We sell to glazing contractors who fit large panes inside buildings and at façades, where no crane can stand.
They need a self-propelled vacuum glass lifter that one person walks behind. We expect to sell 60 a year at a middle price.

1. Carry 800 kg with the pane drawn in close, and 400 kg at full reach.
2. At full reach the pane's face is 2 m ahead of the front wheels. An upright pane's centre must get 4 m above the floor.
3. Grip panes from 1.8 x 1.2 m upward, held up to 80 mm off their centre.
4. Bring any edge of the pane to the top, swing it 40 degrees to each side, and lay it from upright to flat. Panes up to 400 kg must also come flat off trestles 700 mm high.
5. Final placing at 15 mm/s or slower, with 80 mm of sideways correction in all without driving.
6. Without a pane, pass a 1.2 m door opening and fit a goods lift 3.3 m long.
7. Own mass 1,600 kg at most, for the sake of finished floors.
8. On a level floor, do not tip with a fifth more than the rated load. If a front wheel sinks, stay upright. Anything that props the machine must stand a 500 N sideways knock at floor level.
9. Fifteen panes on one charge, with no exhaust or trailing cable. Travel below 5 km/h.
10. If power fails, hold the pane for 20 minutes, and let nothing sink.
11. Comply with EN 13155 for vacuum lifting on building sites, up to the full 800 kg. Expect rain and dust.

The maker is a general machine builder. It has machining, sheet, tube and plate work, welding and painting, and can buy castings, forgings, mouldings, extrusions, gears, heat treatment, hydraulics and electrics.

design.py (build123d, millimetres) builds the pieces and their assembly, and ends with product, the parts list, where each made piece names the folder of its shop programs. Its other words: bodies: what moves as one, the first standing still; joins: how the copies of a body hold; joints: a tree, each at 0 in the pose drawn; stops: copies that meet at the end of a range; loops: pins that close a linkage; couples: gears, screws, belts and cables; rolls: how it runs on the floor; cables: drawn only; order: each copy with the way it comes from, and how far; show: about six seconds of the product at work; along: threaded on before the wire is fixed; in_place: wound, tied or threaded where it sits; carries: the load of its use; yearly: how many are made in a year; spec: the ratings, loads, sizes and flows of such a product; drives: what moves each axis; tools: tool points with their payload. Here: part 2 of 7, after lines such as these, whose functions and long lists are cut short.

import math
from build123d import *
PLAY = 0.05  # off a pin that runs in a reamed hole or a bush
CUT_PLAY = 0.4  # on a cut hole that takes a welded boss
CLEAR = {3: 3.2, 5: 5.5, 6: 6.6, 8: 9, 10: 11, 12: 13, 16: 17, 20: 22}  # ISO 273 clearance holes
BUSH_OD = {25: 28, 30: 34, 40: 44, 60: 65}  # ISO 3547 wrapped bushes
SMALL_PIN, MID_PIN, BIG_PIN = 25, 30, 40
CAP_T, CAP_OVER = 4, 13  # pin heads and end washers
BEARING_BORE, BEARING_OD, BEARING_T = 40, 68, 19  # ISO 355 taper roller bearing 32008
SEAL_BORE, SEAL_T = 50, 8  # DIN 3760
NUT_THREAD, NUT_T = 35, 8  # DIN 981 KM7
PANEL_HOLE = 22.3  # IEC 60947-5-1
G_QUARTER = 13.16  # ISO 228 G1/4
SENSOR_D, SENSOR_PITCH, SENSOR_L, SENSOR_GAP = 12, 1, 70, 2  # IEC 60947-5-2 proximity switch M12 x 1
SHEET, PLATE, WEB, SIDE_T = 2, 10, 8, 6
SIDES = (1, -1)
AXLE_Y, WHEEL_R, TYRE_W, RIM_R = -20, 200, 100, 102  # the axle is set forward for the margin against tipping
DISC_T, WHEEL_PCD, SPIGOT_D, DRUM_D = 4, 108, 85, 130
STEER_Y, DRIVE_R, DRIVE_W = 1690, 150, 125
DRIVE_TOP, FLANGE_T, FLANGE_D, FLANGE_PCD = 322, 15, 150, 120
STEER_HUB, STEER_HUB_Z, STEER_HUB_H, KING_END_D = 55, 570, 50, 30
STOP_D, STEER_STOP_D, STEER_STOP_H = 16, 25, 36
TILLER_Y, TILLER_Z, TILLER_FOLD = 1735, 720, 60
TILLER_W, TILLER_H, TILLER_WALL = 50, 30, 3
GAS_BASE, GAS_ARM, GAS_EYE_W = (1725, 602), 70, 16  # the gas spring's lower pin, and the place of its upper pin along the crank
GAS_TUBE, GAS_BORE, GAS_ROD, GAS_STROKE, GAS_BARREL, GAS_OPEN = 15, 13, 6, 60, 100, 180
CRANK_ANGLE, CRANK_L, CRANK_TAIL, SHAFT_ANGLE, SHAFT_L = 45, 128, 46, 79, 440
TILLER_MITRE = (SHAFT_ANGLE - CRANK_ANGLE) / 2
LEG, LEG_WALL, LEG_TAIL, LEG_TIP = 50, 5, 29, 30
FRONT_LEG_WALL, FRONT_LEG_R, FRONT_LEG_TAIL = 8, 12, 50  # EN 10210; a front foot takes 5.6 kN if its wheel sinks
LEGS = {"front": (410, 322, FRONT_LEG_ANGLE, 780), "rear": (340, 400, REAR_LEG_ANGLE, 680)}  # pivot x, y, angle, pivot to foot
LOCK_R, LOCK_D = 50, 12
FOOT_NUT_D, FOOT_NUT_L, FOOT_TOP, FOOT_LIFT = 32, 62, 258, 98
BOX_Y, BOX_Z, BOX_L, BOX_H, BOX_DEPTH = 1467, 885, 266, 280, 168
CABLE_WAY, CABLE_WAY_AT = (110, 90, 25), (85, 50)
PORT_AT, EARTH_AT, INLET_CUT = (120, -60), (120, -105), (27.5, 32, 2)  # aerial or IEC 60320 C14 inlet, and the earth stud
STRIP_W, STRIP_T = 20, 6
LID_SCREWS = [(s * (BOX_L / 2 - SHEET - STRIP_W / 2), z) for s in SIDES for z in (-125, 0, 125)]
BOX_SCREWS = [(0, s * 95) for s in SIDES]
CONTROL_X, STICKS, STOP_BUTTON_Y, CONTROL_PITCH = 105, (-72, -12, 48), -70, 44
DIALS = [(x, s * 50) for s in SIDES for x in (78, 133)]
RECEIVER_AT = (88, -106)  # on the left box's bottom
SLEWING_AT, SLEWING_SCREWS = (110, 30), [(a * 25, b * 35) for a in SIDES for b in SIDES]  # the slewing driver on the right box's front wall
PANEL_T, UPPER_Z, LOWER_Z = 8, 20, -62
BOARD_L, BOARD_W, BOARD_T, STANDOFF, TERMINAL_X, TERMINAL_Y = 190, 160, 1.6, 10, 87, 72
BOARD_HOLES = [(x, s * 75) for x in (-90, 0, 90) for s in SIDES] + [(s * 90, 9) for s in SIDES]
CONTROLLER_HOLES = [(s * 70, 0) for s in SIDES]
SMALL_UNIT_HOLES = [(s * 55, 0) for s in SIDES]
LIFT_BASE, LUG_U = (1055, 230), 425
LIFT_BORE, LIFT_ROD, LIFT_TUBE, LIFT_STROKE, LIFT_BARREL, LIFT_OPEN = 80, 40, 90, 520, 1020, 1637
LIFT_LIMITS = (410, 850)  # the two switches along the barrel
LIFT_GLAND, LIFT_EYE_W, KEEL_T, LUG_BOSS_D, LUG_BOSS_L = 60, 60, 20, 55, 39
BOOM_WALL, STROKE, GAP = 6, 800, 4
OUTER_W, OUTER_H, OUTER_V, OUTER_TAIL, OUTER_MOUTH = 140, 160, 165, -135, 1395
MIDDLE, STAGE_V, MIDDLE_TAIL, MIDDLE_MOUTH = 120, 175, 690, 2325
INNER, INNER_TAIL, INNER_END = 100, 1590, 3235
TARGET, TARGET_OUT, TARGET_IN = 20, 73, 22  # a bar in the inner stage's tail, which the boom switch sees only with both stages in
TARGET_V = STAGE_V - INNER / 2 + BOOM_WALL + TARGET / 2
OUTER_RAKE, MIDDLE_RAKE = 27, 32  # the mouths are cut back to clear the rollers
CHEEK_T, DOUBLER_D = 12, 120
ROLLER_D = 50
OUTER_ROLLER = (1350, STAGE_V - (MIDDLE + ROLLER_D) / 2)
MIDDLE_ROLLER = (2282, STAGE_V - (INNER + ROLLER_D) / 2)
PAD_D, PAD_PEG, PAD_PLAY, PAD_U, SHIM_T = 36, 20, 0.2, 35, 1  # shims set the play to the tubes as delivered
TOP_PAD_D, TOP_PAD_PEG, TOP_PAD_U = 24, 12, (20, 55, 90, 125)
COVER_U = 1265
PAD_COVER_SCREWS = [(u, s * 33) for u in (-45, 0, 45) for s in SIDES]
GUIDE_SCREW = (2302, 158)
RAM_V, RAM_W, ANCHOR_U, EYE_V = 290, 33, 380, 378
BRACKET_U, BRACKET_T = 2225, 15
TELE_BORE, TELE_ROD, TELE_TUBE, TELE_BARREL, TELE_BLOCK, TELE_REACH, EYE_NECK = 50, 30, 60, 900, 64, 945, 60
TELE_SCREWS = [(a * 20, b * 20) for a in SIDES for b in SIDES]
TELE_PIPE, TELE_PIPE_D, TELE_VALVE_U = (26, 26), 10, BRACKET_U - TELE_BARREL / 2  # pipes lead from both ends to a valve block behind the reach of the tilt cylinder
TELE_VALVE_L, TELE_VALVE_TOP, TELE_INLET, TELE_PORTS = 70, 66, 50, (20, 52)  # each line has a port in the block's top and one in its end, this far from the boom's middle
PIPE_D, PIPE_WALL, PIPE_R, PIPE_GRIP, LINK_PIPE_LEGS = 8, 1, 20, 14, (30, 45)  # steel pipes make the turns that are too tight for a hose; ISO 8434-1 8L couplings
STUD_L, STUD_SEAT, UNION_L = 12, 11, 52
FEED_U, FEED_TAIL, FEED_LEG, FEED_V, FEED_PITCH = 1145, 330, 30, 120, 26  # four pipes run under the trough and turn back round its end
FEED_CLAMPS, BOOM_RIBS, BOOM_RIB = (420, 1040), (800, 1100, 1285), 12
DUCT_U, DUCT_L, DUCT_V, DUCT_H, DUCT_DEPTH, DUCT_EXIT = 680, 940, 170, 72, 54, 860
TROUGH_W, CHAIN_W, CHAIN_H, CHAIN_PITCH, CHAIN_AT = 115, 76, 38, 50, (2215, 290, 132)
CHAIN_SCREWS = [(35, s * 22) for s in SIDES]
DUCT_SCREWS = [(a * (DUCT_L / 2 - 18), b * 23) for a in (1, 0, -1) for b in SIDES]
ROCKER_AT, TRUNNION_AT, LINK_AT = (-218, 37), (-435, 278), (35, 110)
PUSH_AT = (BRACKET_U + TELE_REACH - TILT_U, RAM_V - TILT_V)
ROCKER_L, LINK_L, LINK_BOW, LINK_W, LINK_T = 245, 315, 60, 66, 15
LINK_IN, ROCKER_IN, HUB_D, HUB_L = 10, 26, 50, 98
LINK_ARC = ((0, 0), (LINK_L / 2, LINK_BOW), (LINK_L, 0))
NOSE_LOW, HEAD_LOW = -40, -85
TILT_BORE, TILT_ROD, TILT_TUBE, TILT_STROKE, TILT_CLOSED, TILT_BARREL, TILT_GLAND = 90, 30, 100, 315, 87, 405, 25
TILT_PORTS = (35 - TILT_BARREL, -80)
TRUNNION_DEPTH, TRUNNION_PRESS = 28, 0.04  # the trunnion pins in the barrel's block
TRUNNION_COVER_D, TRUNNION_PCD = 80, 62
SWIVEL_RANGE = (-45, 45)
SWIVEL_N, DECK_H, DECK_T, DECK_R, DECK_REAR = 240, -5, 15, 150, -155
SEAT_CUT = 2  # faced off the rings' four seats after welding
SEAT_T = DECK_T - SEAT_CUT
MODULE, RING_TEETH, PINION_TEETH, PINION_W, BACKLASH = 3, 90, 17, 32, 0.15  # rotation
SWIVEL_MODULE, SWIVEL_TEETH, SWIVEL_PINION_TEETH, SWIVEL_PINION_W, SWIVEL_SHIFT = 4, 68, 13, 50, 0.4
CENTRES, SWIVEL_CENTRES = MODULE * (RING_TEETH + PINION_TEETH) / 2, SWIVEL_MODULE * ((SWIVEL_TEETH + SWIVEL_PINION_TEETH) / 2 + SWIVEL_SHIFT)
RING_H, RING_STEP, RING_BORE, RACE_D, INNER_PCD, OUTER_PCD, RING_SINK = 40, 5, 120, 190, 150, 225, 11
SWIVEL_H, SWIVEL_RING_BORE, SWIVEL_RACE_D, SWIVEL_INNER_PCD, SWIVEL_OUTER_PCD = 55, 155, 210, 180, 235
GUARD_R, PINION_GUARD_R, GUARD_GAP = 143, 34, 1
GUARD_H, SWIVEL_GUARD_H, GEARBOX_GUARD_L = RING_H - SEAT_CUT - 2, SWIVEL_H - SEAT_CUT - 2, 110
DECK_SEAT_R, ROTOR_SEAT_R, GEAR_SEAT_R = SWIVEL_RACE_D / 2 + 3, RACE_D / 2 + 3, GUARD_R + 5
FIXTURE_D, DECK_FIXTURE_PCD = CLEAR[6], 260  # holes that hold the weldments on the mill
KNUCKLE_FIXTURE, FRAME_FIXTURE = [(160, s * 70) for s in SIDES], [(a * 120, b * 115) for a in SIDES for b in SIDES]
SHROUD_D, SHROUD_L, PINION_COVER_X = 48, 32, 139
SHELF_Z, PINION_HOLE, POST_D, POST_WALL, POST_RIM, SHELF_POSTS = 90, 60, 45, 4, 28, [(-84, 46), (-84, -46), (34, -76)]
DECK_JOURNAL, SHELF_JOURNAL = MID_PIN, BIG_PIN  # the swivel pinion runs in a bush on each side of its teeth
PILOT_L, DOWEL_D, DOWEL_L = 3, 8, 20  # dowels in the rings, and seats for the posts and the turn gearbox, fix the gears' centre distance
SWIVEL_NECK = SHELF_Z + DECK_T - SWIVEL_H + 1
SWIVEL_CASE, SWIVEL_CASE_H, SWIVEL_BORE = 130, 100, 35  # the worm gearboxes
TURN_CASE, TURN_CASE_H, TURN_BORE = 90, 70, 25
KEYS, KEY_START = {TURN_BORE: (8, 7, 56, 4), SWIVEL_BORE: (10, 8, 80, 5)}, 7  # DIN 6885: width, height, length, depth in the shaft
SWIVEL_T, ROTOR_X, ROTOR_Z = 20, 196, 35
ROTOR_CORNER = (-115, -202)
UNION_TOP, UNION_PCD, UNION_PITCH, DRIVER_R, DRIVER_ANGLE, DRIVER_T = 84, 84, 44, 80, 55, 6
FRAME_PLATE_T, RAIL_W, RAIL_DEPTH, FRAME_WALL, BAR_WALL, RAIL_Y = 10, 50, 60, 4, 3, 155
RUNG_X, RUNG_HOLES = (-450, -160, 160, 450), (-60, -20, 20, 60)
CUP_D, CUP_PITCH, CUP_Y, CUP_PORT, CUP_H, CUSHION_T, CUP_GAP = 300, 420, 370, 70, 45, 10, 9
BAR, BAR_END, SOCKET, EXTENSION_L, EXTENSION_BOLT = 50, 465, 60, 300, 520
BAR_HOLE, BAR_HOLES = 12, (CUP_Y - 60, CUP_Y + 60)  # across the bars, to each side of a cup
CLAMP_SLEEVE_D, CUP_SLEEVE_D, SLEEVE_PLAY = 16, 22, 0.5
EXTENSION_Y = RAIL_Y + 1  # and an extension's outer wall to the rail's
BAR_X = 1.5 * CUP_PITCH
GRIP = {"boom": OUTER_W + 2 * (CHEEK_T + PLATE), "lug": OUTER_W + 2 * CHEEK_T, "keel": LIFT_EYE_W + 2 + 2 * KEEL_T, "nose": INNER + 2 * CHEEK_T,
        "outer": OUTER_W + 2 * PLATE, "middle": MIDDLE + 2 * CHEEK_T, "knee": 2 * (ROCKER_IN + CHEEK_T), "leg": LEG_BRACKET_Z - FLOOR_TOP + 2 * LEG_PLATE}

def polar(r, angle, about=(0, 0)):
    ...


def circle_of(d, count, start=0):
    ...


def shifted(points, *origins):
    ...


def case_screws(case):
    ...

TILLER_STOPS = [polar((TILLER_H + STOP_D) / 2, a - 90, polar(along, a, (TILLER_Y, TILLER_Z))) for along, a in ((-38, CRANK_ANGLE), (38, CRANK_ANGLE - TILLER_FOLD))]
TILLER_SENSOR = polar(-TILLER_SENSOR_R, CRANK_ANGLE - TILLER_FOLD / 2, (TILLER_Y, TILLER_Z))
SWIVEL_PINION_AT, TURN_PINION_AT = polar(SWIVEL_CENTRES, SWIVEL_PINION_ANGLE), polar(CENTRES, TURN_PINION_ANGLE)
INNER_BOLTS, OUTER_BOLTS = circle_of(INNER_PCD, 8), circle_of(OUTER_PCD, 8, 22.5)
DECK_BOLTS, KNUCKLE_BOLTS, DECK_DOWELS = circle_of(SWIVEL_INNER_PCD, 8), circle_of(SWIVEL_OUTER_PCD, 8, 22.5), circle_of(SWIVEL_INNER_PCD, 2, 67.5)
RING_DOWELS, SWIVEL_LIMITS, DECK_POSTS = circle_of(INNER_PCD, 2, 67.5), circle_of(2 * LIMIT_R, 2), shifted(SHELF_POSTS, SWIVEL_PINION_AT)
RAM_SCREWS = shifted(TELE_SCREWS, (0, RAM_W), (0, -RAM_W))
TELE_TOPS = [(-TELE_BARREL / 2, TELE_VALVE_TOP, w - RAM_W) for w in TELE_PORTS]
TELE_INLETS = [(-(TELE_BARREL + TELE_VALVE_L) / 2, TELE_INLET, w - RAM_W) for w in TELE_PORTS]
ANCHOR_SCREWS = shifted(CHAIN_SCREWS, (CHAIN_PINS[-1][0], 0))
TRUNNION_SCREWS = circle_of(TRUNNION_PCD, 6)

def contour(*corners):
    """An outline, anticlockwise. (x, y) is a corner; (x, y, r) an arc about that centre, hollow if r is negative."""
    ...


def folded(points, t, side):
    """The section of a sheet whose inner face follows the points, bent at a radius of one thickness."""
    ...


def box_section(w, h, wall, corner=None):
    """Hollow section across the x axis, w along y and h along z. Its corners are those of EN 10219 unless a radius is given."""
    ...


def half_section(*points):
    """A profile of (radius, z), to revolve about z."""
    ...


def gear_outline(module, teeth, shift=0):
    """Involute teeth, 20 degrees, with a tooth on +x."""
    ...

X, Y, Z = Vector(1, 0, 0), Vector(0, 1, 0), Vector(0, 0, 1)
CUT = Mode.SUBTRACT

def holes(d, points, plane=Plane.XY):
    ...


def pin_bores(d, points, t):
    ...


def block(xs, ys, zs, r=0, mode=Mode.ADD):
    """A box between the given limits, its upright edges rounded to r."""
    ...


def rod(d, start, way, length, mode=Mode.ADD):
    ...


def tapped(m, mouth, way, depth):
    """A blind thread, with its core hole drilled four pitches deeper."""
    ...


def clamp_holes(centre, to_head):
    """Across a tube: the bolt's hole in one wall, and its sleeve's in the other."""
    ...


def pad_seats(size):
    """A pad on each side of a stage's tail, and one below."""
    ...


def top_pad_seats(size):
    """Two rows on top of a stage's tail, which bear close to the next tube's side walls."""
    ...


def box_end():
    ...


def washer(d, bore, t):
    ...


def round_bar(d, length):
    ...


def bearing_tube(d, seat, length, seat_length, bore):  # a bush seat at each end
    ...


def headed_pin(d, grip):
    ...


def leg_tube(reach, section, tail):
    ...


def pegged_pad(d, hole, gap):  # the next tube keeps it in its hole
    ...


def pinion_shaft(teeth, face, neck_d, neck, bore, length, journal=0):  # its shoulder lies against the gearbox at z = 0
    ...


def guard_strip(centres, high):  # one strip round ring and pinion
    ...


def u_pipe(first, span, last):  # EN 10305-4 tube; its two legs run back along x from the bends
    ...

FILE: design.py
def make_steering_hub():
    with BuildPart() as part:
        with BuildSketch():
            Rectangle(STEER_HUB, STEER_HUB)
        extrude(amount=STEER_HUB_H)
        holes(KING_END_D, [(0, 0)])
        holes(10, [(0, STEER_HUB_H / 2)], Plane.XZ)
    return part.part


def make_tiller_clevis():
    with BuildPart() as part:
        front = STEER_Y - STEER_HUB / 2
        extrude(contour((front, STEER_HUB_Z), (STEER_Y + 52, STEER_HUB_Z), (STEER_Y + 45, STEER_HUB_Z + 70), (*TILLER_STOPS[1], 18), (TILLER_Y, TILLER_Z, 24), (*TILLER_SENSOR, 16),
                        (front, STEER_HUB_Z + 80)), WEB, Z)
        holes(12.1, [(TILLER_Y, TILLER_Z)])
        holes(STOP_D + CUT_PLAY, TILLER_STOPS)
        holes(SENSOR_D, [TILLER_SENSOR])  # M12 x 1
        holes(6, [GAS_BASE])  # M6
    return part.part


def make_crank_boss():  # carries the gas spring's upper pin
    with BuildPart() as part:
        r, h = STOP_D / 2, STEER_HUB / 2 + WEB
        revolve(half_section((0, -h), (r - 0.5, -h), (r, 0.5 - h), (r, h - 0.5), (r - 0.5, h), (0, h)))
        tapped(6, (0, 0, h), -Z, 14)
    return part.part


def make_tiller_stop():
    return round_bar(STOP_D, STEER_HUB + 2 * WEB)


def make_tiller_crank():
    with BuildPart() as part:
        extrude(box_section(TILLER_H, TILLER_W, TILLER_WALL), CRANK_L + TILLER_H, both=True)
        split(bisect_by=Plane.YZ.offset(-CRANK_TAIL))
        split(bisect_by=Plane((CRANK_L, 0, 0), z_dir=polar(-1, TILLER_MITRE)))
        holes(12.1, [(0, 0)])
        holes(STOP_D + 0.25, [(GAS_ARM, 0)])
    return part.part


def make_tiller_shaft():
    with BuildPart() as part:
        extrude(box_section(TILLER_H, TILLER_W, TILLER_WALL), SHAFT_L, both=True)
        split(bisect_by=Plane((0, 0, 0), z_dir=polar(1, -TILLER_MITRE)))
        holes(CLEAR[8], [(SHAFT_L - 25, 0)])
    return part.part


# Legs

def make_front_leg():
    return leg_tube(LEGS["front"][3], box_section(LEG, LEG, FRONT_LEG_WALL, FRONT_LEG_R), FRONT_LEG_TAIL)


def make_rear_leg():
    return leg_tube(LEGS["rear"][3], box_section(LEG, LEG, LEG_WALL), LEG_TAIL)


def make_leg_cap():
    with BuildPart() as part:
        with BuildSketch():
            RectangleRounded(LEG - 2, LEG - 2, 2 * LEG_WALL - 1)
        extrude(amount=CAP_T)
    return part.part


def make_foot_nut():
    with BuildPart() as part:
        r, h = FOOT_NUT_D / 2 - 0.1, FOOT_NUT_L / 2
        revolve(half_section((10, -h), (r - 1, -h), (r, 1 - h), (r, h - 1), (r - 1, h), (10, h)))  # M20
    return part.part


# Equipment boxes

def make_box_shell():
    with BuildPart() as part:
        half = BOX_L / 2 - SHEET
        extrude(folded([(BOX_DEPTH, -half), (SHEET, -half), (SHEET, half), (BOX_DEPTH, half)], SHEET, Side.LEFT), BOX_H / 2, both=True)
        holes(CLEAR[8], BOX_SCREWS, Plane.YZ)
        for x, z in DIALS:
            rod(PANEL_HOLE, (x, half, z), Y, SHEET, CUT)
    return part.part


def make_right_box_shell():  # it stands the other way up
    with BuildPart() as part:
        add(make_box_shell())
        for x, z in shifted(SLEWING_SCREWS, SLEWING_AT):
            rod(CLEAR[5], (x, -BOX_L / 2, -z), Y, SHEET, CUT)
    return part.part


def make_left_box_bottom():
    with BuildPart() as part:
        extrude(box_end(), SHEET, Z)
        with BuildSketch():
            with Locations(CABLE_WAY_AT):
                RectangleRounded(*CABLE_WAY)
        extrude(amount=SHEET, mode=CUT)
        holes(PANEL_HOLE, [PORT_AT])
        holes(CLEAR[5], shifted(SMALL_UNIT_HOLES, RECEIVER_AT))
    return part.part


def make_right_box_bottom():
    with BuildPart() as part:
        extrude(box_end(), SHEET, Z)
        with BuildSketch():
            with Locations(CABLE_WAY_AT):
                RectangleRounded(*CABLE_WAY)
            with Locations(PORT_AT):
                RectangleRounded(*INLET_CUT)
        extrude(amount=SHEET, mode=CUT)
        holes(CLEAR[5], [EARTH_AT])
    return part.part


def make_joystick_panel():
    with BuildPart() as part:
        extrude(box_end(), SHEET, Z)
        holes(31, [(CONTROL_X, y) for y in STICKS])
        holes(CLEAR[5], [(CONTROL_X + s * CONTROL_PITCH / 2, y) for y in STICKS for s in SIDES])
    return part.part


def make_stop_panel():
    with BuildPart() as part:
        extrude(box_end(), SHEET, Z)
        holes(14, [(CONTROL_X, STOP_BUTTON_Y)])
        holes(CLEAR[5], [(CONTROL_X + s * CONTROL_PITCH / 2, STOP_BUTTON_Y) for s in SIDES])
    return part.part


def make_lid_strip():
    with BuildPart() as part:
        with BuildSketch():
            Rectangle(STRIP_W, BOX_H - 2 * SHEET)
        extrude(amount=STRIP_T)
        holes(5, [(0, z) for _, z in LID_SCREWS[:3]])  # M5
    return part.part


def make_box_lid():
    with BuildPart() as part:
        with BuildSketch():
            RectangleRounded(BOX_L, BOX_H, 3)
        extrude(amount=SHEET)
        holes(CLEAR[5], LID_SCREWS)
    return part.part


def make_mounting_panel():
    with BuildPart() as part:
        with BuildSketch():
            RectangleRounded(210, 220, 6)
        extrude(amount=PANEL_T)
        holes(CLEAR[8], BOX_SCREWS)
        holes(5, shifted(CONTROLLER_HOLES, (0, UPPER_Z)) + shifted(SMALL_UNIT_HOLES, (0, LOWER_Z)))  # M5
        holes(3, BOARD_HOLES)  # M3
    return part.part


def make_relay_board():
    with BuildPart() as part:
        with BuildSketch():
            Rectangle(BOARD_L, BOARD_W)
        extrude(amount=BOARD_T)
        holes(CLEAR[3], BOARD_HOLES)
    return part.part


# Boom

def make_outer_boom():
    with BuildPart() as part:
        extrude(box_section(OUTER_H, OUTER_W, BOOM_WALL), OUTER_MOUTH + 1, both=True)
        split(bisect_by=Plane.YZ.offset(OUTER_TAIL))
        split(bisect_by=Plane((OUTER_MOUTH, OUTER_H / 2, 0), z_dir=polar(-1, -OUTER_RAKE)))
        holes(PAD_D, [(COVER_U, STAGE_V - OUTER_V)])
        holes(6, shifted(PAD_COVER_SCREWS, (COVER_U, STAGE_V - OUTER_V)))  # M6
        holes(6, shifted(DUCT_SCREWS, (DUCT_U, DUCT_V - OUTER_V)))  # M6
    return part.part


def make_boom_cap():
    with BuildPart() as part:
        with BuildSketch():
            RectangleRounded(OUTER_H - 4, OUTER_W - 4, 2 * BOOM_WALL - 2)
        extrude(amount=CAP_T)
        holes(SENSOR_D, [(TARGET_V - OUTER_V, 0)])  # M12 x 1
    return part.part


def make_boom_rib():
    with BuildPart() as part:
        with BuildSketch():
            Rectangle(BOOM_RIB, OUTER_W - 4 * BOOM_WALL)
        extrude(amount=CAP_T)
    return part.part


def make_boom_belly():  # closes the cheeks between pivot and lugs
    with BuildPart() as part:
        with BuildSketch():
            Rectangle(180, OUTER_W)
        extrude(amount=CAP_T)
    return part.part


def make_lug_web():  # and this ahead of the lugs
    with BuildPart() as part:
        with BuildSketch():
            Rectangle(40, OUTER_W, align=(Align.MAX, Align.CENTER))
        extrude(amount=WEB)
    return part.part


def make_boom_cheek():
    with BuildPart() as part:
        extrude(contour((OUTER_TAIL, 185), (OUTER_TAIL, 70), (0, 0, 90), (170, 10, -40), (335, 20, -30), (LUG_U, 0, 48), (510, 85), (510, 110), (115, 110), (115, 185)), CHEEK_T, Z)
        pin_bores(BIG_PIN, [(0, 0)], CHEEK_T)
        pin_bores(MID_PIN, [(LUG_U, 0)], CHEEK_T)
    return part.part


def make_pivot_doubler():
    with BuildPart() as part:
        with BuildSketch():
            Circle(DOUBLER_D / 2)
        extrude(amount=PLATE)
        pin_bores(BIG_PIN, [(0, 0)], PLATE)
    return part.part


def make_lug_boss():
    with BuildPart() as part:
        with BuildSketch():
            Circle(LUG_BOSS_D / 2)
        extrude(amount=LUG_BOSS_L)
        pin_bores(MID_PIN, [(0, 0)], LUG_BOSS_L)
    return part.part


def make_anchor_lug():
    with BuildPart() as part:
        extrude(contour((250, 215), (460, 215), (460, 290), (ANCHOR_U, EYE_V, 36), (300, 262), (250, 250)), PLATE, Z)
        pin_bores(SMALL_PIN, [(ANCHOR_U, RAM_V), (ANCHOR_U, EYE_V)], PLATE)
    return part.part


def make_outer_mouth_cheek():
    with BuildPart() as part:
        top = OUTER_V + OUTER_H / 2
        extrude(contour((1230, 122), (1230, 92), (1312, 92), (*OUTER_ROLLER, 30), (OUTER_MOUTH, 105), (OUTER_MOUTH, top), (1335, top), (1335, 122)), PLATE, Z)
        pin_bores(SMALL_PIN, [OUTER_ROLLER], PLATE)
    return part.part


def make_pad_cover():
    with BuildPart() as part:
        with BuildSketch():
            RectangleRounded(118, 92, 5)
        extrude(amount=BOOM_WALL)
        holes(CLEAR[6], PAD_COVER_SCREWS)
    return part.part


def make_hose_duct():
    with BuildPart() as part:
        half, deep = DUCT_H / 2 - SHEET, DUCT_DEPTH - SHEET
        extrude(Plane.YZ * folded([(-half, 0), (-half, deep), (half, deep), (half, 0)], SHEET, Side.LEFT), DUCT_L / 2, both=True)
        holes(CLEAR[6], DUCT_SCREWS)
        block((DUCT_U - DUCT_EXIT - 70, DUCT_U - DUCT_EXIT + 70), (0, DUCT_H), (0, DUCT_DEPTH - 12), mode=CUT)  # the loom leaves here
    return part.part


def make_chain_trough():
    with BuildPart() as part:
        low, far = SHEET - DUCT_H / 2, TROUGH_W - SHEET
        extrude(Plane.YZ * folded([(DUCT_H / 2, far), (low, far), (low, SHEET), (DUCT_H / 2, SHEET)], SHEET, Side.RIGHT), DUCT_L / 2, both=True)
        holes(CLEAR[6], DUCT_SCREWS)  # the key goes in through the outer wall
        for u, w in shifted(ANCHOR_SCREWS, (CHAIN_AT[0] - DUCT_U, CHAIN_AT[2] - OUTER_W / 2)):
            rod(CLEAR[6], (u, low, w), -Y, SHEET, CUT)  # the chain's fixed end
        for u in FEED_CLAMPS:
            rod(CLEAR[6], (u - DUCT_U, low, CHAIN_AT[2] - OUTER_W / 2), -Y, SHEET, CUT)
    return part.part


def make_feed_pipe():
    return u_pipe(FEED_U - FEED_TAIL, 2 * PIPE_R, FEED_LEG)


def make_short_link_pipe():  # joins the rod sides of the two telescope cylinders
    return u_pipe(LINK_PIPE_LEGS[0], 2 * TELE_PORTS[0], LINK_PIPE_LEGS[0])


def make_long_link_pipe():  # and this their cap sides
    return u_pipe(LINK_PIPE_LEGS[1], 2 * TELE_PORTS[1], LINK_PIPE_LEGS[1])


def make_chain_bracket():
    with BuildPart() as part:
        near, far = MIDDLE / 2 + CHEEK_T - CHAIN_AT[2], CHAIN_W / 2 - 5
        extrude(contour((10, near), (60, near), (55, far, 5), (15, far, 5)), WEB, Z)
        holes(6, CHAIN_SCREWS)  # M6
    return part.part


def make_middle_boom():
    with BuildPart() as part:
        length = MIDDLE_MOUTH - MIDDLE_TAIL
        extrude(box_section(MIDDLE, MIDDLE, BOOM_WALL), length + 1)
        split(bisect_by=Plane((length, MIDDLE / 2, 0), z_dir=polar(-1, -MIDDLE_RAKE)))
        for seat in top_pad_seats(MIDDLE):
            rod(TOP_PAD_PEG, seat.origin, -Y, BOOM_WALL, CUT)
        for seat in pad_seats(MIDDLE):
            rod(PAD_PEG, seat.origin, -seat.z_dir, BOOM_WALL, CUT)
    return part.part


def make_middle_mouth_cheek():
    with BuildPart() as part:
        top, front = STAGE_V + MIDDLE / 2, BRACKET_U + BRACKET_T
        extrude(contour((BRACKET_U, top), (BRACKET_U + 12, 82, 12), (MIDDLE_MOUTH - 12, 82, 12), (MIDDLE_MOUTH, 180), (front + 15, RAM_V + 35), (front, RAM_V + 35), (front, top)), CHEEK_T, Z)
        pin_bores(SMALL_PIN, [MIDDLE_ROLLER], CHEEK_T)
        holes(12, [GUIDE_SCREW])  # M12
    return part.part


def make_cylinder_bracket():
    with BuildPart() as part:
        low, half = STAGE_V + MIDDLE / 2 - RAM_V, MIDDLE / 2 + CHEEK_T
        extrude(contour((low, -half), (35, -half), (35, half), (low, half)), BRACKET_T, Z)
        holes(TELE_ROD + 2, [(0, RAM_W)])
        holes(CLEAR[8], RAM_SCREWS)
    return part.part


def make_cylinder_tie():
    with BuildPart() as part:
        with BuildSketch():
            RectangleRounded(TELE_BLOCK + 4, 2 * RAM_W + TELE_BLOCK + 4, 4)
        extrude(amount=BRACKET_T)
        holes(TELE_ROD + 2, [(0, -RAM_W)])
        holes(CLEAR[8], RAM_SCREWS)
    return part.part


def make_inner_boom():
    with BuildPart() as part:
        extrude(box_section(INNER, INNER, BOOM_WALL), INNER_END - INNER_TAIL)
        for seat in top_pad_seats(INNER):
            rod(TOP_PAD_PEG, seat.origin, -Y, BOOM_WALL, CUT)
        for seat in pad_seats(INNER):
            rod(PAD_PEG, seat.origin, -seat.z_dir, BOOM_WALL, CUT)
    return part.part


def make_stage_target():
    with BuildPart() as part:
        block((-TARGET_OUT, TARGET_IN), (-TARGET / 2, TARGET / 2), (-TARGET / 2, TARGET / 2))
    return part.part


def make_top_pad():
    return pegged_pad(TOP_PAD_D, TOP_PAD_PEG, GAP)


def make_wear_pad():
    return pegged_pad(PAD_D, PAD_PEG, GAP - SHIM_T)


def make_heel_pad():
    return pegged_pad(PAD_D, PAD_PEG, STAGE_V - MIDDLE / 2 - (OUTER_V - OUTER_H / 2 + BOOM_WALL) - SHIM_T)


def make_mouth_pad():
    with BuildPart() as part:
        r, h = PAD_D / 2 - 0.1, BOOM_WALL + GAP - PAD_PLAY - SHIM_T
        revolve(half_section((0, 0), (r, 0), (r, h - 1), (r - 1, h), (0, h)))
    return part.part


def make_outer_roller():
    return bearing_tube(ROLLER_D, BUSH_OD[SMALL_PIN], OUTER_W - 1, 25, 26)


def make_middle_roller():
    return bearing_tube(ROLLER_D, BUSH_OD[SMALL_PIN], MIDDLE - 1, 25, 26)


# Nose and tilt linkage

def make_nose_plate():
    with BuildPart() as part:
        extrude(contour((-375, NOSE_LOW), (0, 0, -NOSE_LOW), (-265, 205), (*TRUNNION_AT, 45), (-424, 125), (-385, 20)), CHEEK_T, Z)
        pin_bores(MID_PIN, [(0, 0), ROCKER_AT], CHEEK_T)
        pin_bores(SMALL_PIN, [PUSH_AT], CHEEK_T)
        holes(BUSH_OD[MID_PIN], [TRUNNION_AT])
        holes(6, shifted(TRUNNION_SCREWS, TRUNNION_AT))  # M6
    return part.part


def make_nose_belly():
    with BuildPart() as part:
        with BuildSketch():
            Rectangle(100, INNER)
        extrude(amount=WEB)
    return part.part


def make_trunnion_cover():
    with BuildPart() as part:
        with BuildSketch():
            Circle(TRUNNION_COVER_D / 2)
        extrude(amount=CAP_T)
        holes(CLEAR[6], TRUNNION_SCREWS)
    return part.part


def make_rocker_plate():
    with BuildPart() as part:
        extrude(contour((0, 0, 37), (ROCKER_L, 0, 27)), CHEEK_T, Z)
        holes(HUB_D + CUT_PLAY, [(0, 0)])
        pin_bores(SMALL_PIN, [(ROCKER_L, 0)], CHEEK_T)
    return part.part


def make_pivot_hub():
    return bearing_tube(HUB_D, BUSH_OD[MID_PIN], HUB_L, 30, 31)


def make_curved_link():
    with BuildPart() as part:
        with BuildSketch():
            SlotArc(Edge.make_three_point_arc(*LINK_ARC), LINK_W)
        extrude(amount=LINK_T, dir=Z)
        holes(BUSH_OD[SMALL_PIN], [(0, 0), (LINK_L, 0)])
    return part.part


def make_link_web():
    with BuildPart() as part:
        with BuildSketch():
            SlotArc(Edge.make_three_point_arc(*LINK_ARC).trim(0.18, 0.82), LINK_W - 12)
        extrude(amount=2 * LINK_IN, dir=Z)
    return part.part


# Wrist

def make_head_side():
    with BuildPart() as part:
        seat, notch = DECK_H - DECK_T, SWIVEL_N + DECK_REAR
        extrude(contour((-35, HEAD_LOW + 15, 15), (200, HEAD_LOW), (330, -50), (330, seat), (notch, seat), (notch, 70), (*LINK_AT, 30), (-30, 45, 20)), CHEEK_T, Z)
        holes(HUB_D + CUT_PLAY, [(0, 0)])
        pin_bores(SMALL_PIN, [LINK_AT], CHEEK_T)
    return part.part


def make_head_belly():
    with BuildPart() as part:
        with BuildSketch():
            Rectangle(230, 2 * ROCKER_IN)
        extrude(amount=WEB)
    return part.part


def make_swivel_deck():
    with BuildPart() as part:
        with BuildSketch():
            Circle(DECK_R)
            add(contour((DECK_REAR, 45), (DECK_REAR, -45), *[(*post, POST_RIM) for post in DECK_POSTS], polar(DECK_R - 10, -65), (0, 45)))
        extrude(amount=DECK_T)
        rod(2 * DECK_SEAT_R, (0, 0, SEAT_T), Z, SEAT_CUT, CUT)
        holes(10, DECK_BOLTS)  # M10
        holes(12, DECK_POSTS)  # M12
        holes(DOWEL_D, DECK_DOWELS)
        holes(FIXTURE_D, circle_of(DECK_FIXTURE_PCD, 3, 60))
        holes(SENSOR_D, SWIVEL_LIMITS)  # M12 x 1
        pin_bores(BUSH_OD[DECK_JOURNAL], [SWIVEL_PINION_AT], DECK_T)
        for x, y in DECK_POSTS:
            rod(POST_D, (x, y, DECK_T), -Z, PILOT_L, CUT)
    return part.part


def make_shelf_post():  # a tube, so that its screw's preload bears far from the axis
    with BuildPart() as part:
        r, bore, low, top = (POST_D - 0.03) / 2, POST_D / 2 - POST_WALL, SEAT_CUT - PILOT_L, SHELF_Z + PILOT_L
        revolve(half_section((bore + 0.5, low), (r - 0.5, low), (r, low + 0.5), (r, top - 0.5), (r - 0.5, top), (bore + 0.5, top), (bore, top - 0.5), (bore, low + 0.5)))
    return part.part


def make_motor_shelf():
    with BuildPart() as part:
        extrude(contour(*[(*post, POST_RIM) for post in SHELF_POSTS], (*case_screws(SWIVEL_CASE)[0], 12)), DECK_T, Z)
        holes(CLEAR[12], SHELF_POSTS)
        for x, y in SHELF_POSTS:
            rod(POST_D, (x, y, 0), Z, PILOT_L, CUT)
        pin_bores(BUSH_OD[SHELF_JOURNAL], [(0, 0)], DECK_T)
        holes(8, case_screws(SWIVEL_CASE))  # M8
    return part.part


def make_pinion_shroud():
    return washer(SHROUD_D, SHROUD_D - 2 * SHEET, SHROUD_L)


def make_pinion_cover():
    with BuildPart() as part:
        extrude(contour((0, 0, GUARD_R + SHEET), (SWIVEL_CENTRES, 0, PINION_GUARD_R + SHEET)), SHEET, Z)
        split(bisect_by=Plane.YZ.offset(PINION_COVER_X))
        holes(SHROUD_D - 2 * SHEET, [(SWIVEL_CENTRES, 0)])
    return part.part


def make_gear_guard():
    return guard_strip(CENTRES, GUARD_H)


def make_swivel_guard():
    return guard_strip(SWIVEL_CENTRES, SWIVEL_GUARD_H)


def make_swivel_pinion():
    teeth = gear_outline(SWIVEL_MODULE, SWIVEL_PINION_TEETH, SWIVEL_SHIFT)
    return pinion_shaft(teeth, SWIVEL_PINION_W, SHELF_JOURNAL - PLAY, SWIVEL_NECK, SWIVEL_BORE, SWIVEL_CASE_H, DECK_JOURNAL)


def make_turn_pinion():
    return pinion_shaft(gear_outline(MODULE, PINION_TEETH), PINION_W, TURN_BORE + 8, SEAT_T + RING_STEP, TURN_BORE, TURN_CASE_H)


def make_swivel_plate():
    with BuildPart() as part:
        front, stock = ROTOR_X - SEAT_T, SWIVEL_T + SEAT_CUT
        extrude(contour((0, 0, 132), (front, -105), (front, -28), (front - 45, -28), (front - 45, 28), (front, 28), (front, 105)), stock, Z)
        rod(2 * GEAR_SEAT_R, (0, 0, 0), Z, SEAT_CUT, CUT)
        holes(CLEAR[10], KNUCKLE_BOLTS)
        holes(FIXTURE_D, KNUCKLE_FIXTURE)
        with BuildSketch():  # a limit switch loses the plate at each edge of this window
            Circle(SWIVEL_RING_BORE / 2)
            add(contour((0, 0), polar(SWIVEL_RING_BORE, -SWIVEL_RANGE[0]), polar(SWIVEL_RING_BORE, 180 - SWIVEL_RANGE[1])), mode=Mode.INTERSECT)
            fillet(vertices(), 8)
        extrude(amount=stock, mode=CUT)
    return part.part


def make_swivel_gusset():
    with BuildPart() as part:
        extrude(contour((0, 0), (0, 75), (-12, 75), (-60, 12), (-60, 0)), CHEEK_T, Z)
    return part.part


def make_rotor_plate():
    with BuildPart() as part:
        with BuildSketch():
            Circle(DECK_R)
            add(contour(ROTOR_CORNER, (-10, ROTOR_CORNER[1]), polar(DECK_R, -55), (ROTOR_CORNER[0], 0)))
            fillet(vertices().sort_by_distance(ROTOR_CORNER)[0], 6)
        extrude(amount=DECK_T)
        rod(2 * ROTOR_SEAT_R, (0, 0, SEAT_T), Z, SEAT_CUT, CUT)
        pin_bores(PINION_HOLE, [TURN_PINION_AT], DECK_T)
        holes(DOWEL_D, RING_DOWELS)
        holes(38, [(0, 0)])
        holes(10, INNER_BOLTS)  # M10
        holes(6, shifted(case_screws(TURN_CASE), TURN_PINION_AT) + circle_of(UNION_PCD, 3))  # M6
    return part.part


def make_gearbox_guard():
    with BuildPart() as part:
        extrude(folded([(0, ROTOR_CORNER[1]), ROTOR_CORNER, (ROTOR_CORNER[0], -125)], CAP_T, Side.LEFT), GEARBOX_GUARD_L, -Z)
    return part.part


# Cup frame

def make_frame_plate():
    with BuildPart() as part:
        with BuildSketch():
            RectangleRounded(2 * RUNG_X[2] + 20, 2 * RAIL_Y + 20, 15)
        extrude(amount=FRAME_PLATE_T + SEAT_CUT)
        rod(2 * GEAR_SEAT_R, (0, 0, 0), Z, SEAT_CUT, CUT)
        holes(FIXTURE_D, FRAME_FIXTURE)
        holes(110, [(0, 0)])
        holes(CLEAR[10], OUTER_BOLTS)
        holes(8, circle_of(2 * DRIVER_R, 2, DRIVER_ANGLE))  # M8
    return part.part


def make_rail():
    with BuildPart() as part:
        extrude(box_section(RAIL_W, RAIL_DEPTH, FRAME_WALL), BAR_X - SOCKET / 2 - 6, both=True)
        for s in SIDES:
            clamp_holes((s * EXTENSION_BOLT, 0, 0), Y)
    return part.part


def make_rung():
    with BuildPart() as part:
        extrude(box_section(RAIL_W, RAIL_DEPTH, BAR_WALL), RAIL_Y - RAIL_W / 2, both=True)
        holes(14, [(x, 0) for x in RUNG_HOLES], Plane.XZ)  # vacuum tubes
    return part.part


def make_cup_arm():
    with BuildPart() as part:
        root = RAIL_Y + RAIL_W / 2
        extrude(box_section(BAR, BAR, BAR_WALL), BAR_END - root)
        holes(CUP_SLEEVE_D + SLEEVE_PLAY, [(CUP_Y - root, 0)])
        holes(BAR_HOLE, [(y - root, 0) for y in BAR_HOLES], Plane.XZ)
    return part.part


def make_extension():  # is bolted further out for wide panes
    with BuildPart() as part:
        extrude(box_section(RAIL_W - 10, RAIL_DEPTH - 10, BAR_WALL), -EXTENSION_L)
        for out in (0, 75, 150):
            clamp_holes((EXTENSION_BOLT - BAR_X + SOCKET / 2 - out, 0, 0), Y)
    return part.part


def make_bar_socket():
    with BuildPart() as part:
        extrude(box_section(SOCKET, SOCKET, FRAME_WALL), SOCKET / 2, both=True)
        clamp_holes((0, 0, 0), Z)
    return part.part


def make_end_bar():
    with BuildPart() as part:
        extrude(box_section(BAR, BAR, BAR_WALL), BAR_END, both=True)
        holes(CUP_SLEEVE_D + SLEEVE_PLAY, [(s * CUP_Y, 0) for s in SIDES])
        holes(BAR_HOLE, [(0, 0), *[(s * y, 0) for y in BAR_HOLES for s in SIDES]], Plane.XZ)
        for s in SIDES:
            clamp_holes((s * EXTENSION_Y, 0, 0), Z)
    return part.part


def make_cup_cushion():  # the cup's sleeve slides in its tube, and the cup settles on this
    return washer(50, CLEAR[16], CUSHION_T)


def make_union_driver():
    with BuildPart() as part:
        with BuildSketch():
            SlotCenterToCenter(2 * DRIVER_R, 30)
        extrude(amount=DRIVER_T)
        holes(CLEAR[8], circle_of(2 * DRIVER_R, 2))
        holes(CLEAR[6], circle_of(UNION_PITCH, 2))
    return part.part


# Pins

def make_boom_pin():
    return headed_pin(BIG_PIN, GRIP["boom"])


def make_lug_pin():
    return headed_pin(MID_PIN, GRIP["lug"])


def make_keel_pin():
    return headed_pin(MID_PIN, GRIP["keel"])


def make_nose_pin():
    return headed_pin(MID_PIN, GRIP["nose"])


def make_outer_pin():
    return headed_pin(SMALL_PIN, GRIP["outer"])


def make_middle_pin():
    return headed_pin(SMALL_PIN, GRIP["middle"])


def make_push_pin():
    return headed_pin(SMALL_PIN, GRIP["nose"])


def make_knee_pin():
    return headed_pin(SMALL_PIN, GRIP["knee"])

def make_trunnion_pin():  # pressed into the tilt barrel up to z = 0; its thread takes a puller
    with BuildPart() as part:
        seat, r, top = (MID_PIN + TRUNNION_PRESS) / 2, (MID_PIN - PLAY) / 2, CHEEK_T + 0.5
        revolve(half_section((0, -TRUNNION_DEPTH), (seat - 1, -TRUNNION_DEPTH), (seat, 1 - TRUNNION_DEPTH), (seat, 0), (r, 0), (r, top - 1), (r - 1, top), (0, top)))
        tapped(10, (0, 0, top), -Z, 15)
    return part.part


def make_leg_pin():
    return headed_pin(SMALL_PIN, GRIP["leg"])


def make_small_end_washer():
    return washer(SMALL_PIN + CAP_OVER, CLEAR[10], CAP_T)


def make_end_washer():
    return washer(MID_PIN + CAP_OVER, CLEAR[10], CAP_T)


def make_large_end_washer():
    return washer(BIG_PIN + CAP_OVER, CLEAR[10], CAP_T)


# Bought: fasteners and bearings

def cap_screw(m, length):  # ISO 4762
    with BuildPart() as part:
        head = {3: 5.5, 5: 8.5, 6: 10, 8: 13, 10: 16, 12: 18}[m] / 2
        revolve(half_section((0, -length), (m / 2 - 0.5, -length), (m / 2, 0.5 - length), (m / 2, 0), (head, 0), (head, 0.9 * m), (head - 0.1 * m, m), (0, m)))
        with BuildSketch(Plane.XY.offset(m)):
            RegularPolygon({3: 2.5, 5: 4, 6: 5, 8: 6, 10: 8, 12: 10}[m] / 2, 6, major_radius=False)
        extrude(amount=-0.55 * m, mode=CUT)
    return part.part


def button_screw(m, length):  # ISO 7380
    with BuildPart() as part:
        head, key = {5: (9.5, 3), 6: (10.5, 4), 8: (14, 5), 10: (17.5, 6)}[m]
        with BuildSketch(Plane.XZ):
            with BuildLine():
                Polyline((0.38 * m, 0.55 * m), (0, 0.55 * m), (0, -length), (m / 2 - 0.5, -length), (m / 2, 0.5 - length), (m / 2, 0), (head / 2, 0), (head / 2, 0.08 * m))
                RadiusArc((head / 2, 0.08 * m), (0.38 * m, 0.55 * m), -m)
            make_face()
        revolve()
        with BuildSketch(Plane.XY.offset(0.55 * m)):
            RegularPolygon(key / 2, 6, major_radius=False)
        extrude(amount=-0.35 * m, mode=CUT)
    return part.part


def hex_bolt(m, length):  # ISO 4017
    with BuildPart() as part:
        flats, high = {10: (16, 6.4), 16: (24, 10), 20: (30, 12.5)}[m]
        with BuildSketch():
            RegularPolygon(flats / 2, 6, major_radius=False)
        extrude(amount=high)
        revolve(half_section((0, -length), (m / 2 - 0.6, -length), (m / 2, 0.6 - length), (m / 2, 0), (0, 0)))
    return part.part


def hex_nut(m, flats, high, collar=0):
    with BuildPart() as part:
        with BuildSketch():
            RegularPolygon(flats / 2, 6, major_radius=False)
        extrude(amount=high)
        if collar:
            rod(flats - 1, (0, 0, high), Z, collar)
        holes(m, [(0, 0)])
    return part.part


def dowel(d, length):
    with BuildPart() as part:
        r = d / 2
        revolve(half_section((0, 0), (r - 0.6, 0), (r, 0.6), (r, length - 0.6), (r - 0.6, length), (0, length)))
    return part.part


def make_guide_screw():  # ISO 4026, its point on z = 0
    with BuildPart() as part:
        add(dowel(12, 30))
        with BuildSketch(Plane.XY.offset(30)):
            RegularPolygon(3, 6, major_radius=False)
        extrude(amount=-8, mode=CUT)
    return part.part


def make_cross_pin():  # ISO 8752, as squeezed in its hole
    with BuildPart() as part:
        add(dowel(10.08, STEER_HUB))
        holes(6, [(0, 0)])
        block((0, 6), (-0.3, 0.3), (0, STEER_HUB), mode=CUT)
    return part.part


def threaded_rod(m, length):
    with BuildPart() as part:
        r = m / 2
        revolve(half_section((0, -length), (r - 0.6, -length), (r, 0.6 - length), (r, -0.6), (r - 0.6, 0), (0, 0)))
    return part.part


def make_tube_plug():
    with BuildPart() as part:
        with BuildSketch():
            RectangleRounded(BAR, BAR, 2 * BAR_WALL)
        extrude(amount=5)
        chamfer(faces().sort_by(Axis.Z)[-1].edges(), 2)
        with BuildSketch():
            RectangleRounded(BAR - 2 * BAR_WALL, BAR - 2 * BAR_WALL, BAR_WALL)
            offset(amount=0.04)  # the ribs, bent in the tube
            RectangleRounded(BAR - 3 * BAR_WALL, BAR - 3 * BAR_WALL, BAR_WALL / 2, mode=CUT)
        extrude(amount=-15)
    return part.part


def make_yoke_set_screw():  # ISO 4026
    with BuildPart() as part:
        revolve(half_section((0, -20), (3.4, -20), (4, -19.4), (4, 0), (0, 0)))
        with BuildSketch():
            RegularPolygon(2, 6, major_radius=False)
        extrude(amount=-5, mode=CUT)
    return part.part


def wrapped_bush(d, length):  # ISO 3547
    with BuildPart() as part:
        r = BUSH_OD[d] / 2
        revolve(half_section((d / 2, 0), (r - 0.3, 0), (r, 0.8), (r, length - 0.8), (r - 0.3, length), (d / 2, length)))
    return part.part


def make_bearing_cup():  # its back lies on z = 0
    with BuildPart() as part:
        revolve(half_section((28.3, 0), (BEARING_OD / 2 - 1, 0), (BEARING_OD / 2, 1), (BEARING_OD / 2, 14.5), (31.9, 14.5)))
    return part.part


def make_bearing_cone():  # with its rollers
    with BuildPart() as part:
        r = BEARING_BORE / 2
        revolve(half_section((r, 0), (25, 0), (25, 1), (28.52, 1), (31.87, 14.5), (26, 16), (26, BEARING_T), (r + 1, BEARING_T), (r, BEARING_T - 1)))
    return part.part


def make_shaft_seal():
    with BuildPart() as part:
        r, out = SEAL_BORE / 2, BEARING_OD / 2
        revolve(half_section((r + 1, 0), (out, 0), (out, SEAL_T), (out - 2, SEAL_T), (out - 2, 2), (r + 3, 2), (r + 3, 7), (r, 6), (r, 5)))
    return part.part


def make_bearing_nut():
    with BuildPart() as part:
        revolve(half_section((NUT_THREAD / 2, 0), (23, 0), (26, 2), (26, NUT_T), (NUT_THREAD / 2, NUT_T)))
        with PolarLocations(26, 4):
            Box(4, 5, 3 * NUT_T, mode=CUT)
    return part.part


def make_hub_cap():
    with BuildPart() as part:
        r = (BEARING_OD + 0.8) / 2  # the rubber is squeezed in the hub
        revolve(half_section((r - 1.5, -8), (r - 0.6, -8), (r, -7), (r, 0), (r + 2, 0), (r + 2, 2), (r - 4, 12), (0, 15), (0, 13.5), (r - 5, 10.5), (r - 1.5, 2)))
    return part.part


def make_shoulder_screw():  # ISO 7379
    with BuildPart() as part:
        r, top = (8 - PLAY) / 2, GAS_EYE_W + 5.5
        revolve(half_section((0, -11), (2.5, -11), (3, -10.5), (3, 0), (r, 0), (r, GAS_EYE_W), (6.5, GAS_EYE_W), (6.5, top - 0.5), (6, top), (0, top)))
        with BuildSketch(Plane.XY.offset(top)):
            RegularPolygon(2, 6, major_radius=False)
        extrude(amount=-3.3, mode=CUT)
    return part.part


def parallel_key(bore):
    with BuildPart() as part:
        wide, high, long, _ = KEYS[bore]
        with BuildSketch(Plane.YZ):
            SlotOverall(long, wide, rotation=90)
        extrude(amount=high)
    return part.part


def make_standoff():
    with BuildPart() as part:
        with BuildSketch():
            RegularPolygon(2.75, 6, major_radius=False)
        extrude(amount=STANDOFF)
        rod(3, (0, 0, 0), -Z, 6)
        rod(3, (0, 0, STANDOFF), -Z, 7, CUT)
    return part.part


def make_lock_pin():
    with BuildPart() as part:
        r, tip = LOCK_D / 2, -GRIP["leg"] - 10
        revolve(half_section((0, tip), (r - 2, tip), (r, tip + 2), (r, 0), (9, 0), (9, 3), (5, 5), (5, 12), (11, 15), (11, 19), (8, 21), (0, 21)))
    return part.part


# Bought: wheels, feet and tiller head

def make_tyre():
    with BuildPart() as part:
        half = TYRE_W / 2
        revolve(Plane.XZ * contour((RIM_R, -36), (RIM_R + 12, -36), (150, 15 - half, 15), (WHEEL_R - 20, 22 - half, 20), (WHEEL_R - 20, half - 22, 20), (150, half - 15, 15), (RIM_R + 12, 36), (RIM_R, 36)))
        with Locations(*[Rot(0, 0, 12 * k + 3 * s) * Pos(WHEEL_R, 0, s * 30) for k in range(30) for s in SIDES]):
            Box(22, 13, 50, mode=CUT)  # tread
    return part.part


def make_rim():
    with BuildPart() as part:
        half = [(RIM_R, 36), (RIM_R + 12, 36), (RIM_R + 12, 40), (RIM_R - 4, 40), (RIM_R - 8, 10), (RIM_R - 16, DISC_T / 2), (SPIGOT_D / 2, DISC_T / 2)]
        revolve(half_section(*half, *[(r, -z) for r, z in reversed(half)]))
        holes(CLEAR[10], circle_of(WHEEL_PCD, 5))
        holes(20, circle_of(148, 5, 36))
    return part.part


def make_drive_housing():  # gear case and motor about the wheel's axis, which is x
    with BuildPart() as part:
        top = DRIVE_TOP - DRIVE_R
        rod(FLANGE_D + 10, (0, 0, top), -Z, 17)
        block((-120, 0), (-60, 60), (top - 17, top))
        extrude(Plane.YZ.offset(-120) * contour((0, 0, 105), (60, top - 17), (-60, top - 17)), 120 - DRIVE_W / 2 - 0.1, X)
        rod(150, (-140, 0, 0), X, 290)
        rod(190, (DRIVE_W / 2 + 0.1, 0, 0), X, 14)
        block((90, 140), (-30, 30), (60, 100), 5)  # terminal box
        for x, y in circle_of(FLANGE_PCD, 6):
            rod(10, (x, y, top), -Z, 17, CUT)
    return part.part


def make_drive_brake():
    with BuildPart() as part:
        revolve(half_section((0, 0), (46, 0), (46, 34), (38, 44), (0, 47)))
    return part.part


def make_drive_wheel():
    with BuildPart() as part:
        half = DRIVE_W / 2
        revolve(Plane.XZ * contour((75.05, -half), (DRIVE_R - 12, 12 - half, 12), (DRIVE_R - 12, half - 12, 12), (75.05, half)))
        for s in SIDES:
            revolve(half_section((100, s * half), (104, s * (half - 6)), (116, s * (half - 6)), (120, s * half)), mode=CUT)
    return part.part


def make_screw_foot():
    with BuildPart() as part:
        revolve(half_section((0, 0), (40, 0), (40, 8), (34, 14), (16, 22), (16, 42), (10, 46), (10, FOOT_TOP), (0, FOOT_TOP)))
    return part.part


def make_foot_knob():
    with BuildPart() as part:
        revolve(half_section((10, -20), (16, -20), (16, -8), (31.5, -4), (31.5, 4), (26, 8), (0, 8), (0, 0), (10, 0)))
        holes(16, circle_of(70, 6, 30))
    return part.part


def make_tiller_head():  # x runs up the tiller
    with BuildPart() as part:
        extrude(contour((0, -25), (60, -48), (160, -30, 35), (205, 5, 25), (150, 18, 30), (40, 42), (0, 25)), 52, both=True)
        fillet(faces().filter_by(Axis.Z).edges(), 10)
        for s in SIDES:  # loop grips
            with BuildLine() as grip:
                FilletPolyline((70, 0, s * 45), (95, 0, s * 150), (195, 0, s * 185), (195, 0, s * 45), radius=35)
            with BuildSketch(Plane(grip.line @ 0, z_dir=grip.line % 0)):
                Circle(14)
            sweep()
        block((-45, 0), (-8.5, 8.5), (TILLER_WALL - TILLER_W / 2, TILLER_W / 2 - TILLER_WALL))
        holes(8, [(-25, 0)])
    return part.part


def make_belly_button():  # with the throttle wings
    with BuildPart() as part:
        extrude(contour((212, -22, 12), (232, 5, 16), (205, 32, 12)), 45, both=True)
        extrude(contour((222, -8, 7), (222, 22, 9)), 85, both=True)
        add(make_tiller_head(), mode=CUT)
    return part.part


def make_gas_spring_tube():  # x runs from its eye up the rod
    with BuildPart() as part:
        add(round_bar(16, GAS_EYE_W - 0.4))
        rod(GAS_TUBE, (0, 0, 0), X, GAS_BARREL)
        rod(GAS_BORE, (GAS_BARREL - 12, 0, 0), -X, GAS_STROKE + 8, CUT)
        rod(GAS_ROD + 0.1, (GAS_BARREL, 0, 0), -X, 12, CUT)
        holes(8, [(0, 0)])
    return part.part


def make_gas_spring_rod():  # its eye is at the origin
    with BuildPart() as part:
        reach = GAS_OPEN - GAS_BARREL + 12
        add(round_bar(16, GAS_EYE_W - 0.4))
        rod(GAS_ROD, (0, 0, 0), -X, reach)
        rod(GAS_BORE - 0.1, (-reach, 0, 0), -X, 8)
        holes(8, [(0, 0)])
    return part.part


# Bought: hydraulics

def make_lift_barrel():  # x runs from the lower pin up the rod
    with BuildPart() as part:
        rod(60, (0, 0, -LIFT_EYE_W / 2), Z, LIFT_EYE_W)
        block((0, 66), (-26, 26), (-LIFT_EYE_W / 2, LIFT_EYE_W / 2))
        rod(LIFT_TUBE, (66, 0, 0), X, LIFT_BARREL - 66)
        rod(LIFT_TUBE + 8, (LIFT_BARREL, 0, 0), -X, 40)
        block((170, 250), (-90, -35), (-25, 25), 4)  # holding valve and pressure switch
        rod(10, (250, -82, 16), X, 14)  # hand lowering screw, reached through the hood's slot
        for x in LIFT_LIMITS:
            block((x, x + 50), (-60, -30), (-32, -10), 2)
        rod(14, (250, -70, 0), X, 700)
        rod(24, (955, -35, 0), -Y, 48)
        rod(LIFT_BORE, (LIFT_BARREL - LIFT_GLAND, 0, 0), -X, LIFT_STROKE + 60, CUT)
        rod(LIFT_ROD + 0.1, (LIFT_BARREL, 0, 0), -X, LIFT_GLAND, CUT)
        holes(MID_PIN, [(0, 0)])
    return part.part


def make_lift_rod():  # its eye is at the origin
    with BuildPart() as part:
        reach = LIFT_OPEN - LIFT_BARREL + LIFT_GLAND
        rod(LUG_BOSS_D, (0, 0, -LIFT_EYE_W / 2), Z, LIFT_EYE_W)
        rod(LIFT_ROD, (0, 0, 0), -X, reach)
        rod(LIFT_BORE - 0.1, (-reach, 0, 0), -X, 60)
        holes(MID_PIN, [(0, 0)])
    return part.part


def make_telescope_barrel():  # the gland's face is at the origin
    with BuildPart() as part:
        half = TELE_BLOCK / 2
        rod(TELE_TUBE, (0, 0, 0), -X, TELE_BARREL)
        for x in (-35, -TELE_BARREL):
            block((x, x + 35), (-half, half), (-half, half))
        block((-(TELE_BARREL + TELE_VALVE_L) / 2, (TELE_VALVE_L - TELE_BARREL) / 2), (12, TELE_VALVE_TOP), (-26, 36), 3)  # holding valve
        for top, inlet in zip(TELE_TOPS, TELE_INLETS):
            rod(G_QUARTER, top, -Y, STUD_L + 2, CUT)
            rod(G_QUARTER, inlet, X, STUD_L + 2, CUT)
        rod(TELE_PIPE_D, (-50, *TELE_PIPE), -X, TELE_BARREL - 100)
        for x in (-50, 50 - TELE_BARREL):
            rod(18, (x, 0, 0), Vector(0, *TELE_PIPE), 45)  # ports
        rod(TELE_BORE, (-35, 0, 0), -X, STROKE + 40, CUT)
        rod(TELE_ROD + 0.1, (0, 0, 0), -X, 35, CUT)
        for y, z in TELE_SCREWS:
            rod(8, (0, y, z), -X, 18, CUT)
            rod(8, (-TELE_BARREL, y, z), X, 18, CUT)
    return part.part


def make_telescope_rod():
    with BuildPart() as part:
        rod(TELE_BORE - 0.1, (-35, 0, 0), -X, 40)
        rod(TELE_ROD, (-35, 0, 0), X, 35 + TELE_REACH - EYE_NECK)
        rod(24, (TELE_REACH - EYE_NECK, 0, 0), X, 30)
    return part.part


def make_rod_eye():
    with BuildPart() as part:
        rod(46, (0, 0, -15), Z, 30)
        rod(32, (-EYE_NECK, 0, 0), X, EYE_NECK - 16)
        rod(24, (-EYE_NECK, 0, 0), X, 34, CUT)
        holes(SMALL_PIN, [(0, 0)])
    return part.part


def make_tilt_barrel():  # the trunnion's axis is z
    with BuildPart() as part:
        half = INNER / 2 - 1
        block((-65, 35), (-TILT_TUBE / 2 - 1, TILT_TUBE / 2 + 1), (-half, half), 16)
        rod(TILT_TUBE, (-55, 0, 0), -X, TILT_BARREL - 55)
        rod(TILT_TUBE + 6, (-TILT_BARREL, 0, 0), X, 25)
        for x in TILT_PORTS:
            rod(24, (x, 0, 30), Z, 30)  # ports with holding valves
        rod(TILT_BORE, (-TILT_GLAND, 0, 0), -X, TILT_STROKE + 50, CUT)
        rod(TILT_ROD + 0.1, (35, 0, 0), -X, 70, CUT)
        for s in SIDES:
            rod(MID_PIN, (0, 0, s * half), -s * Z, TRUNNION_DEPTH, CUT)
    return part.part
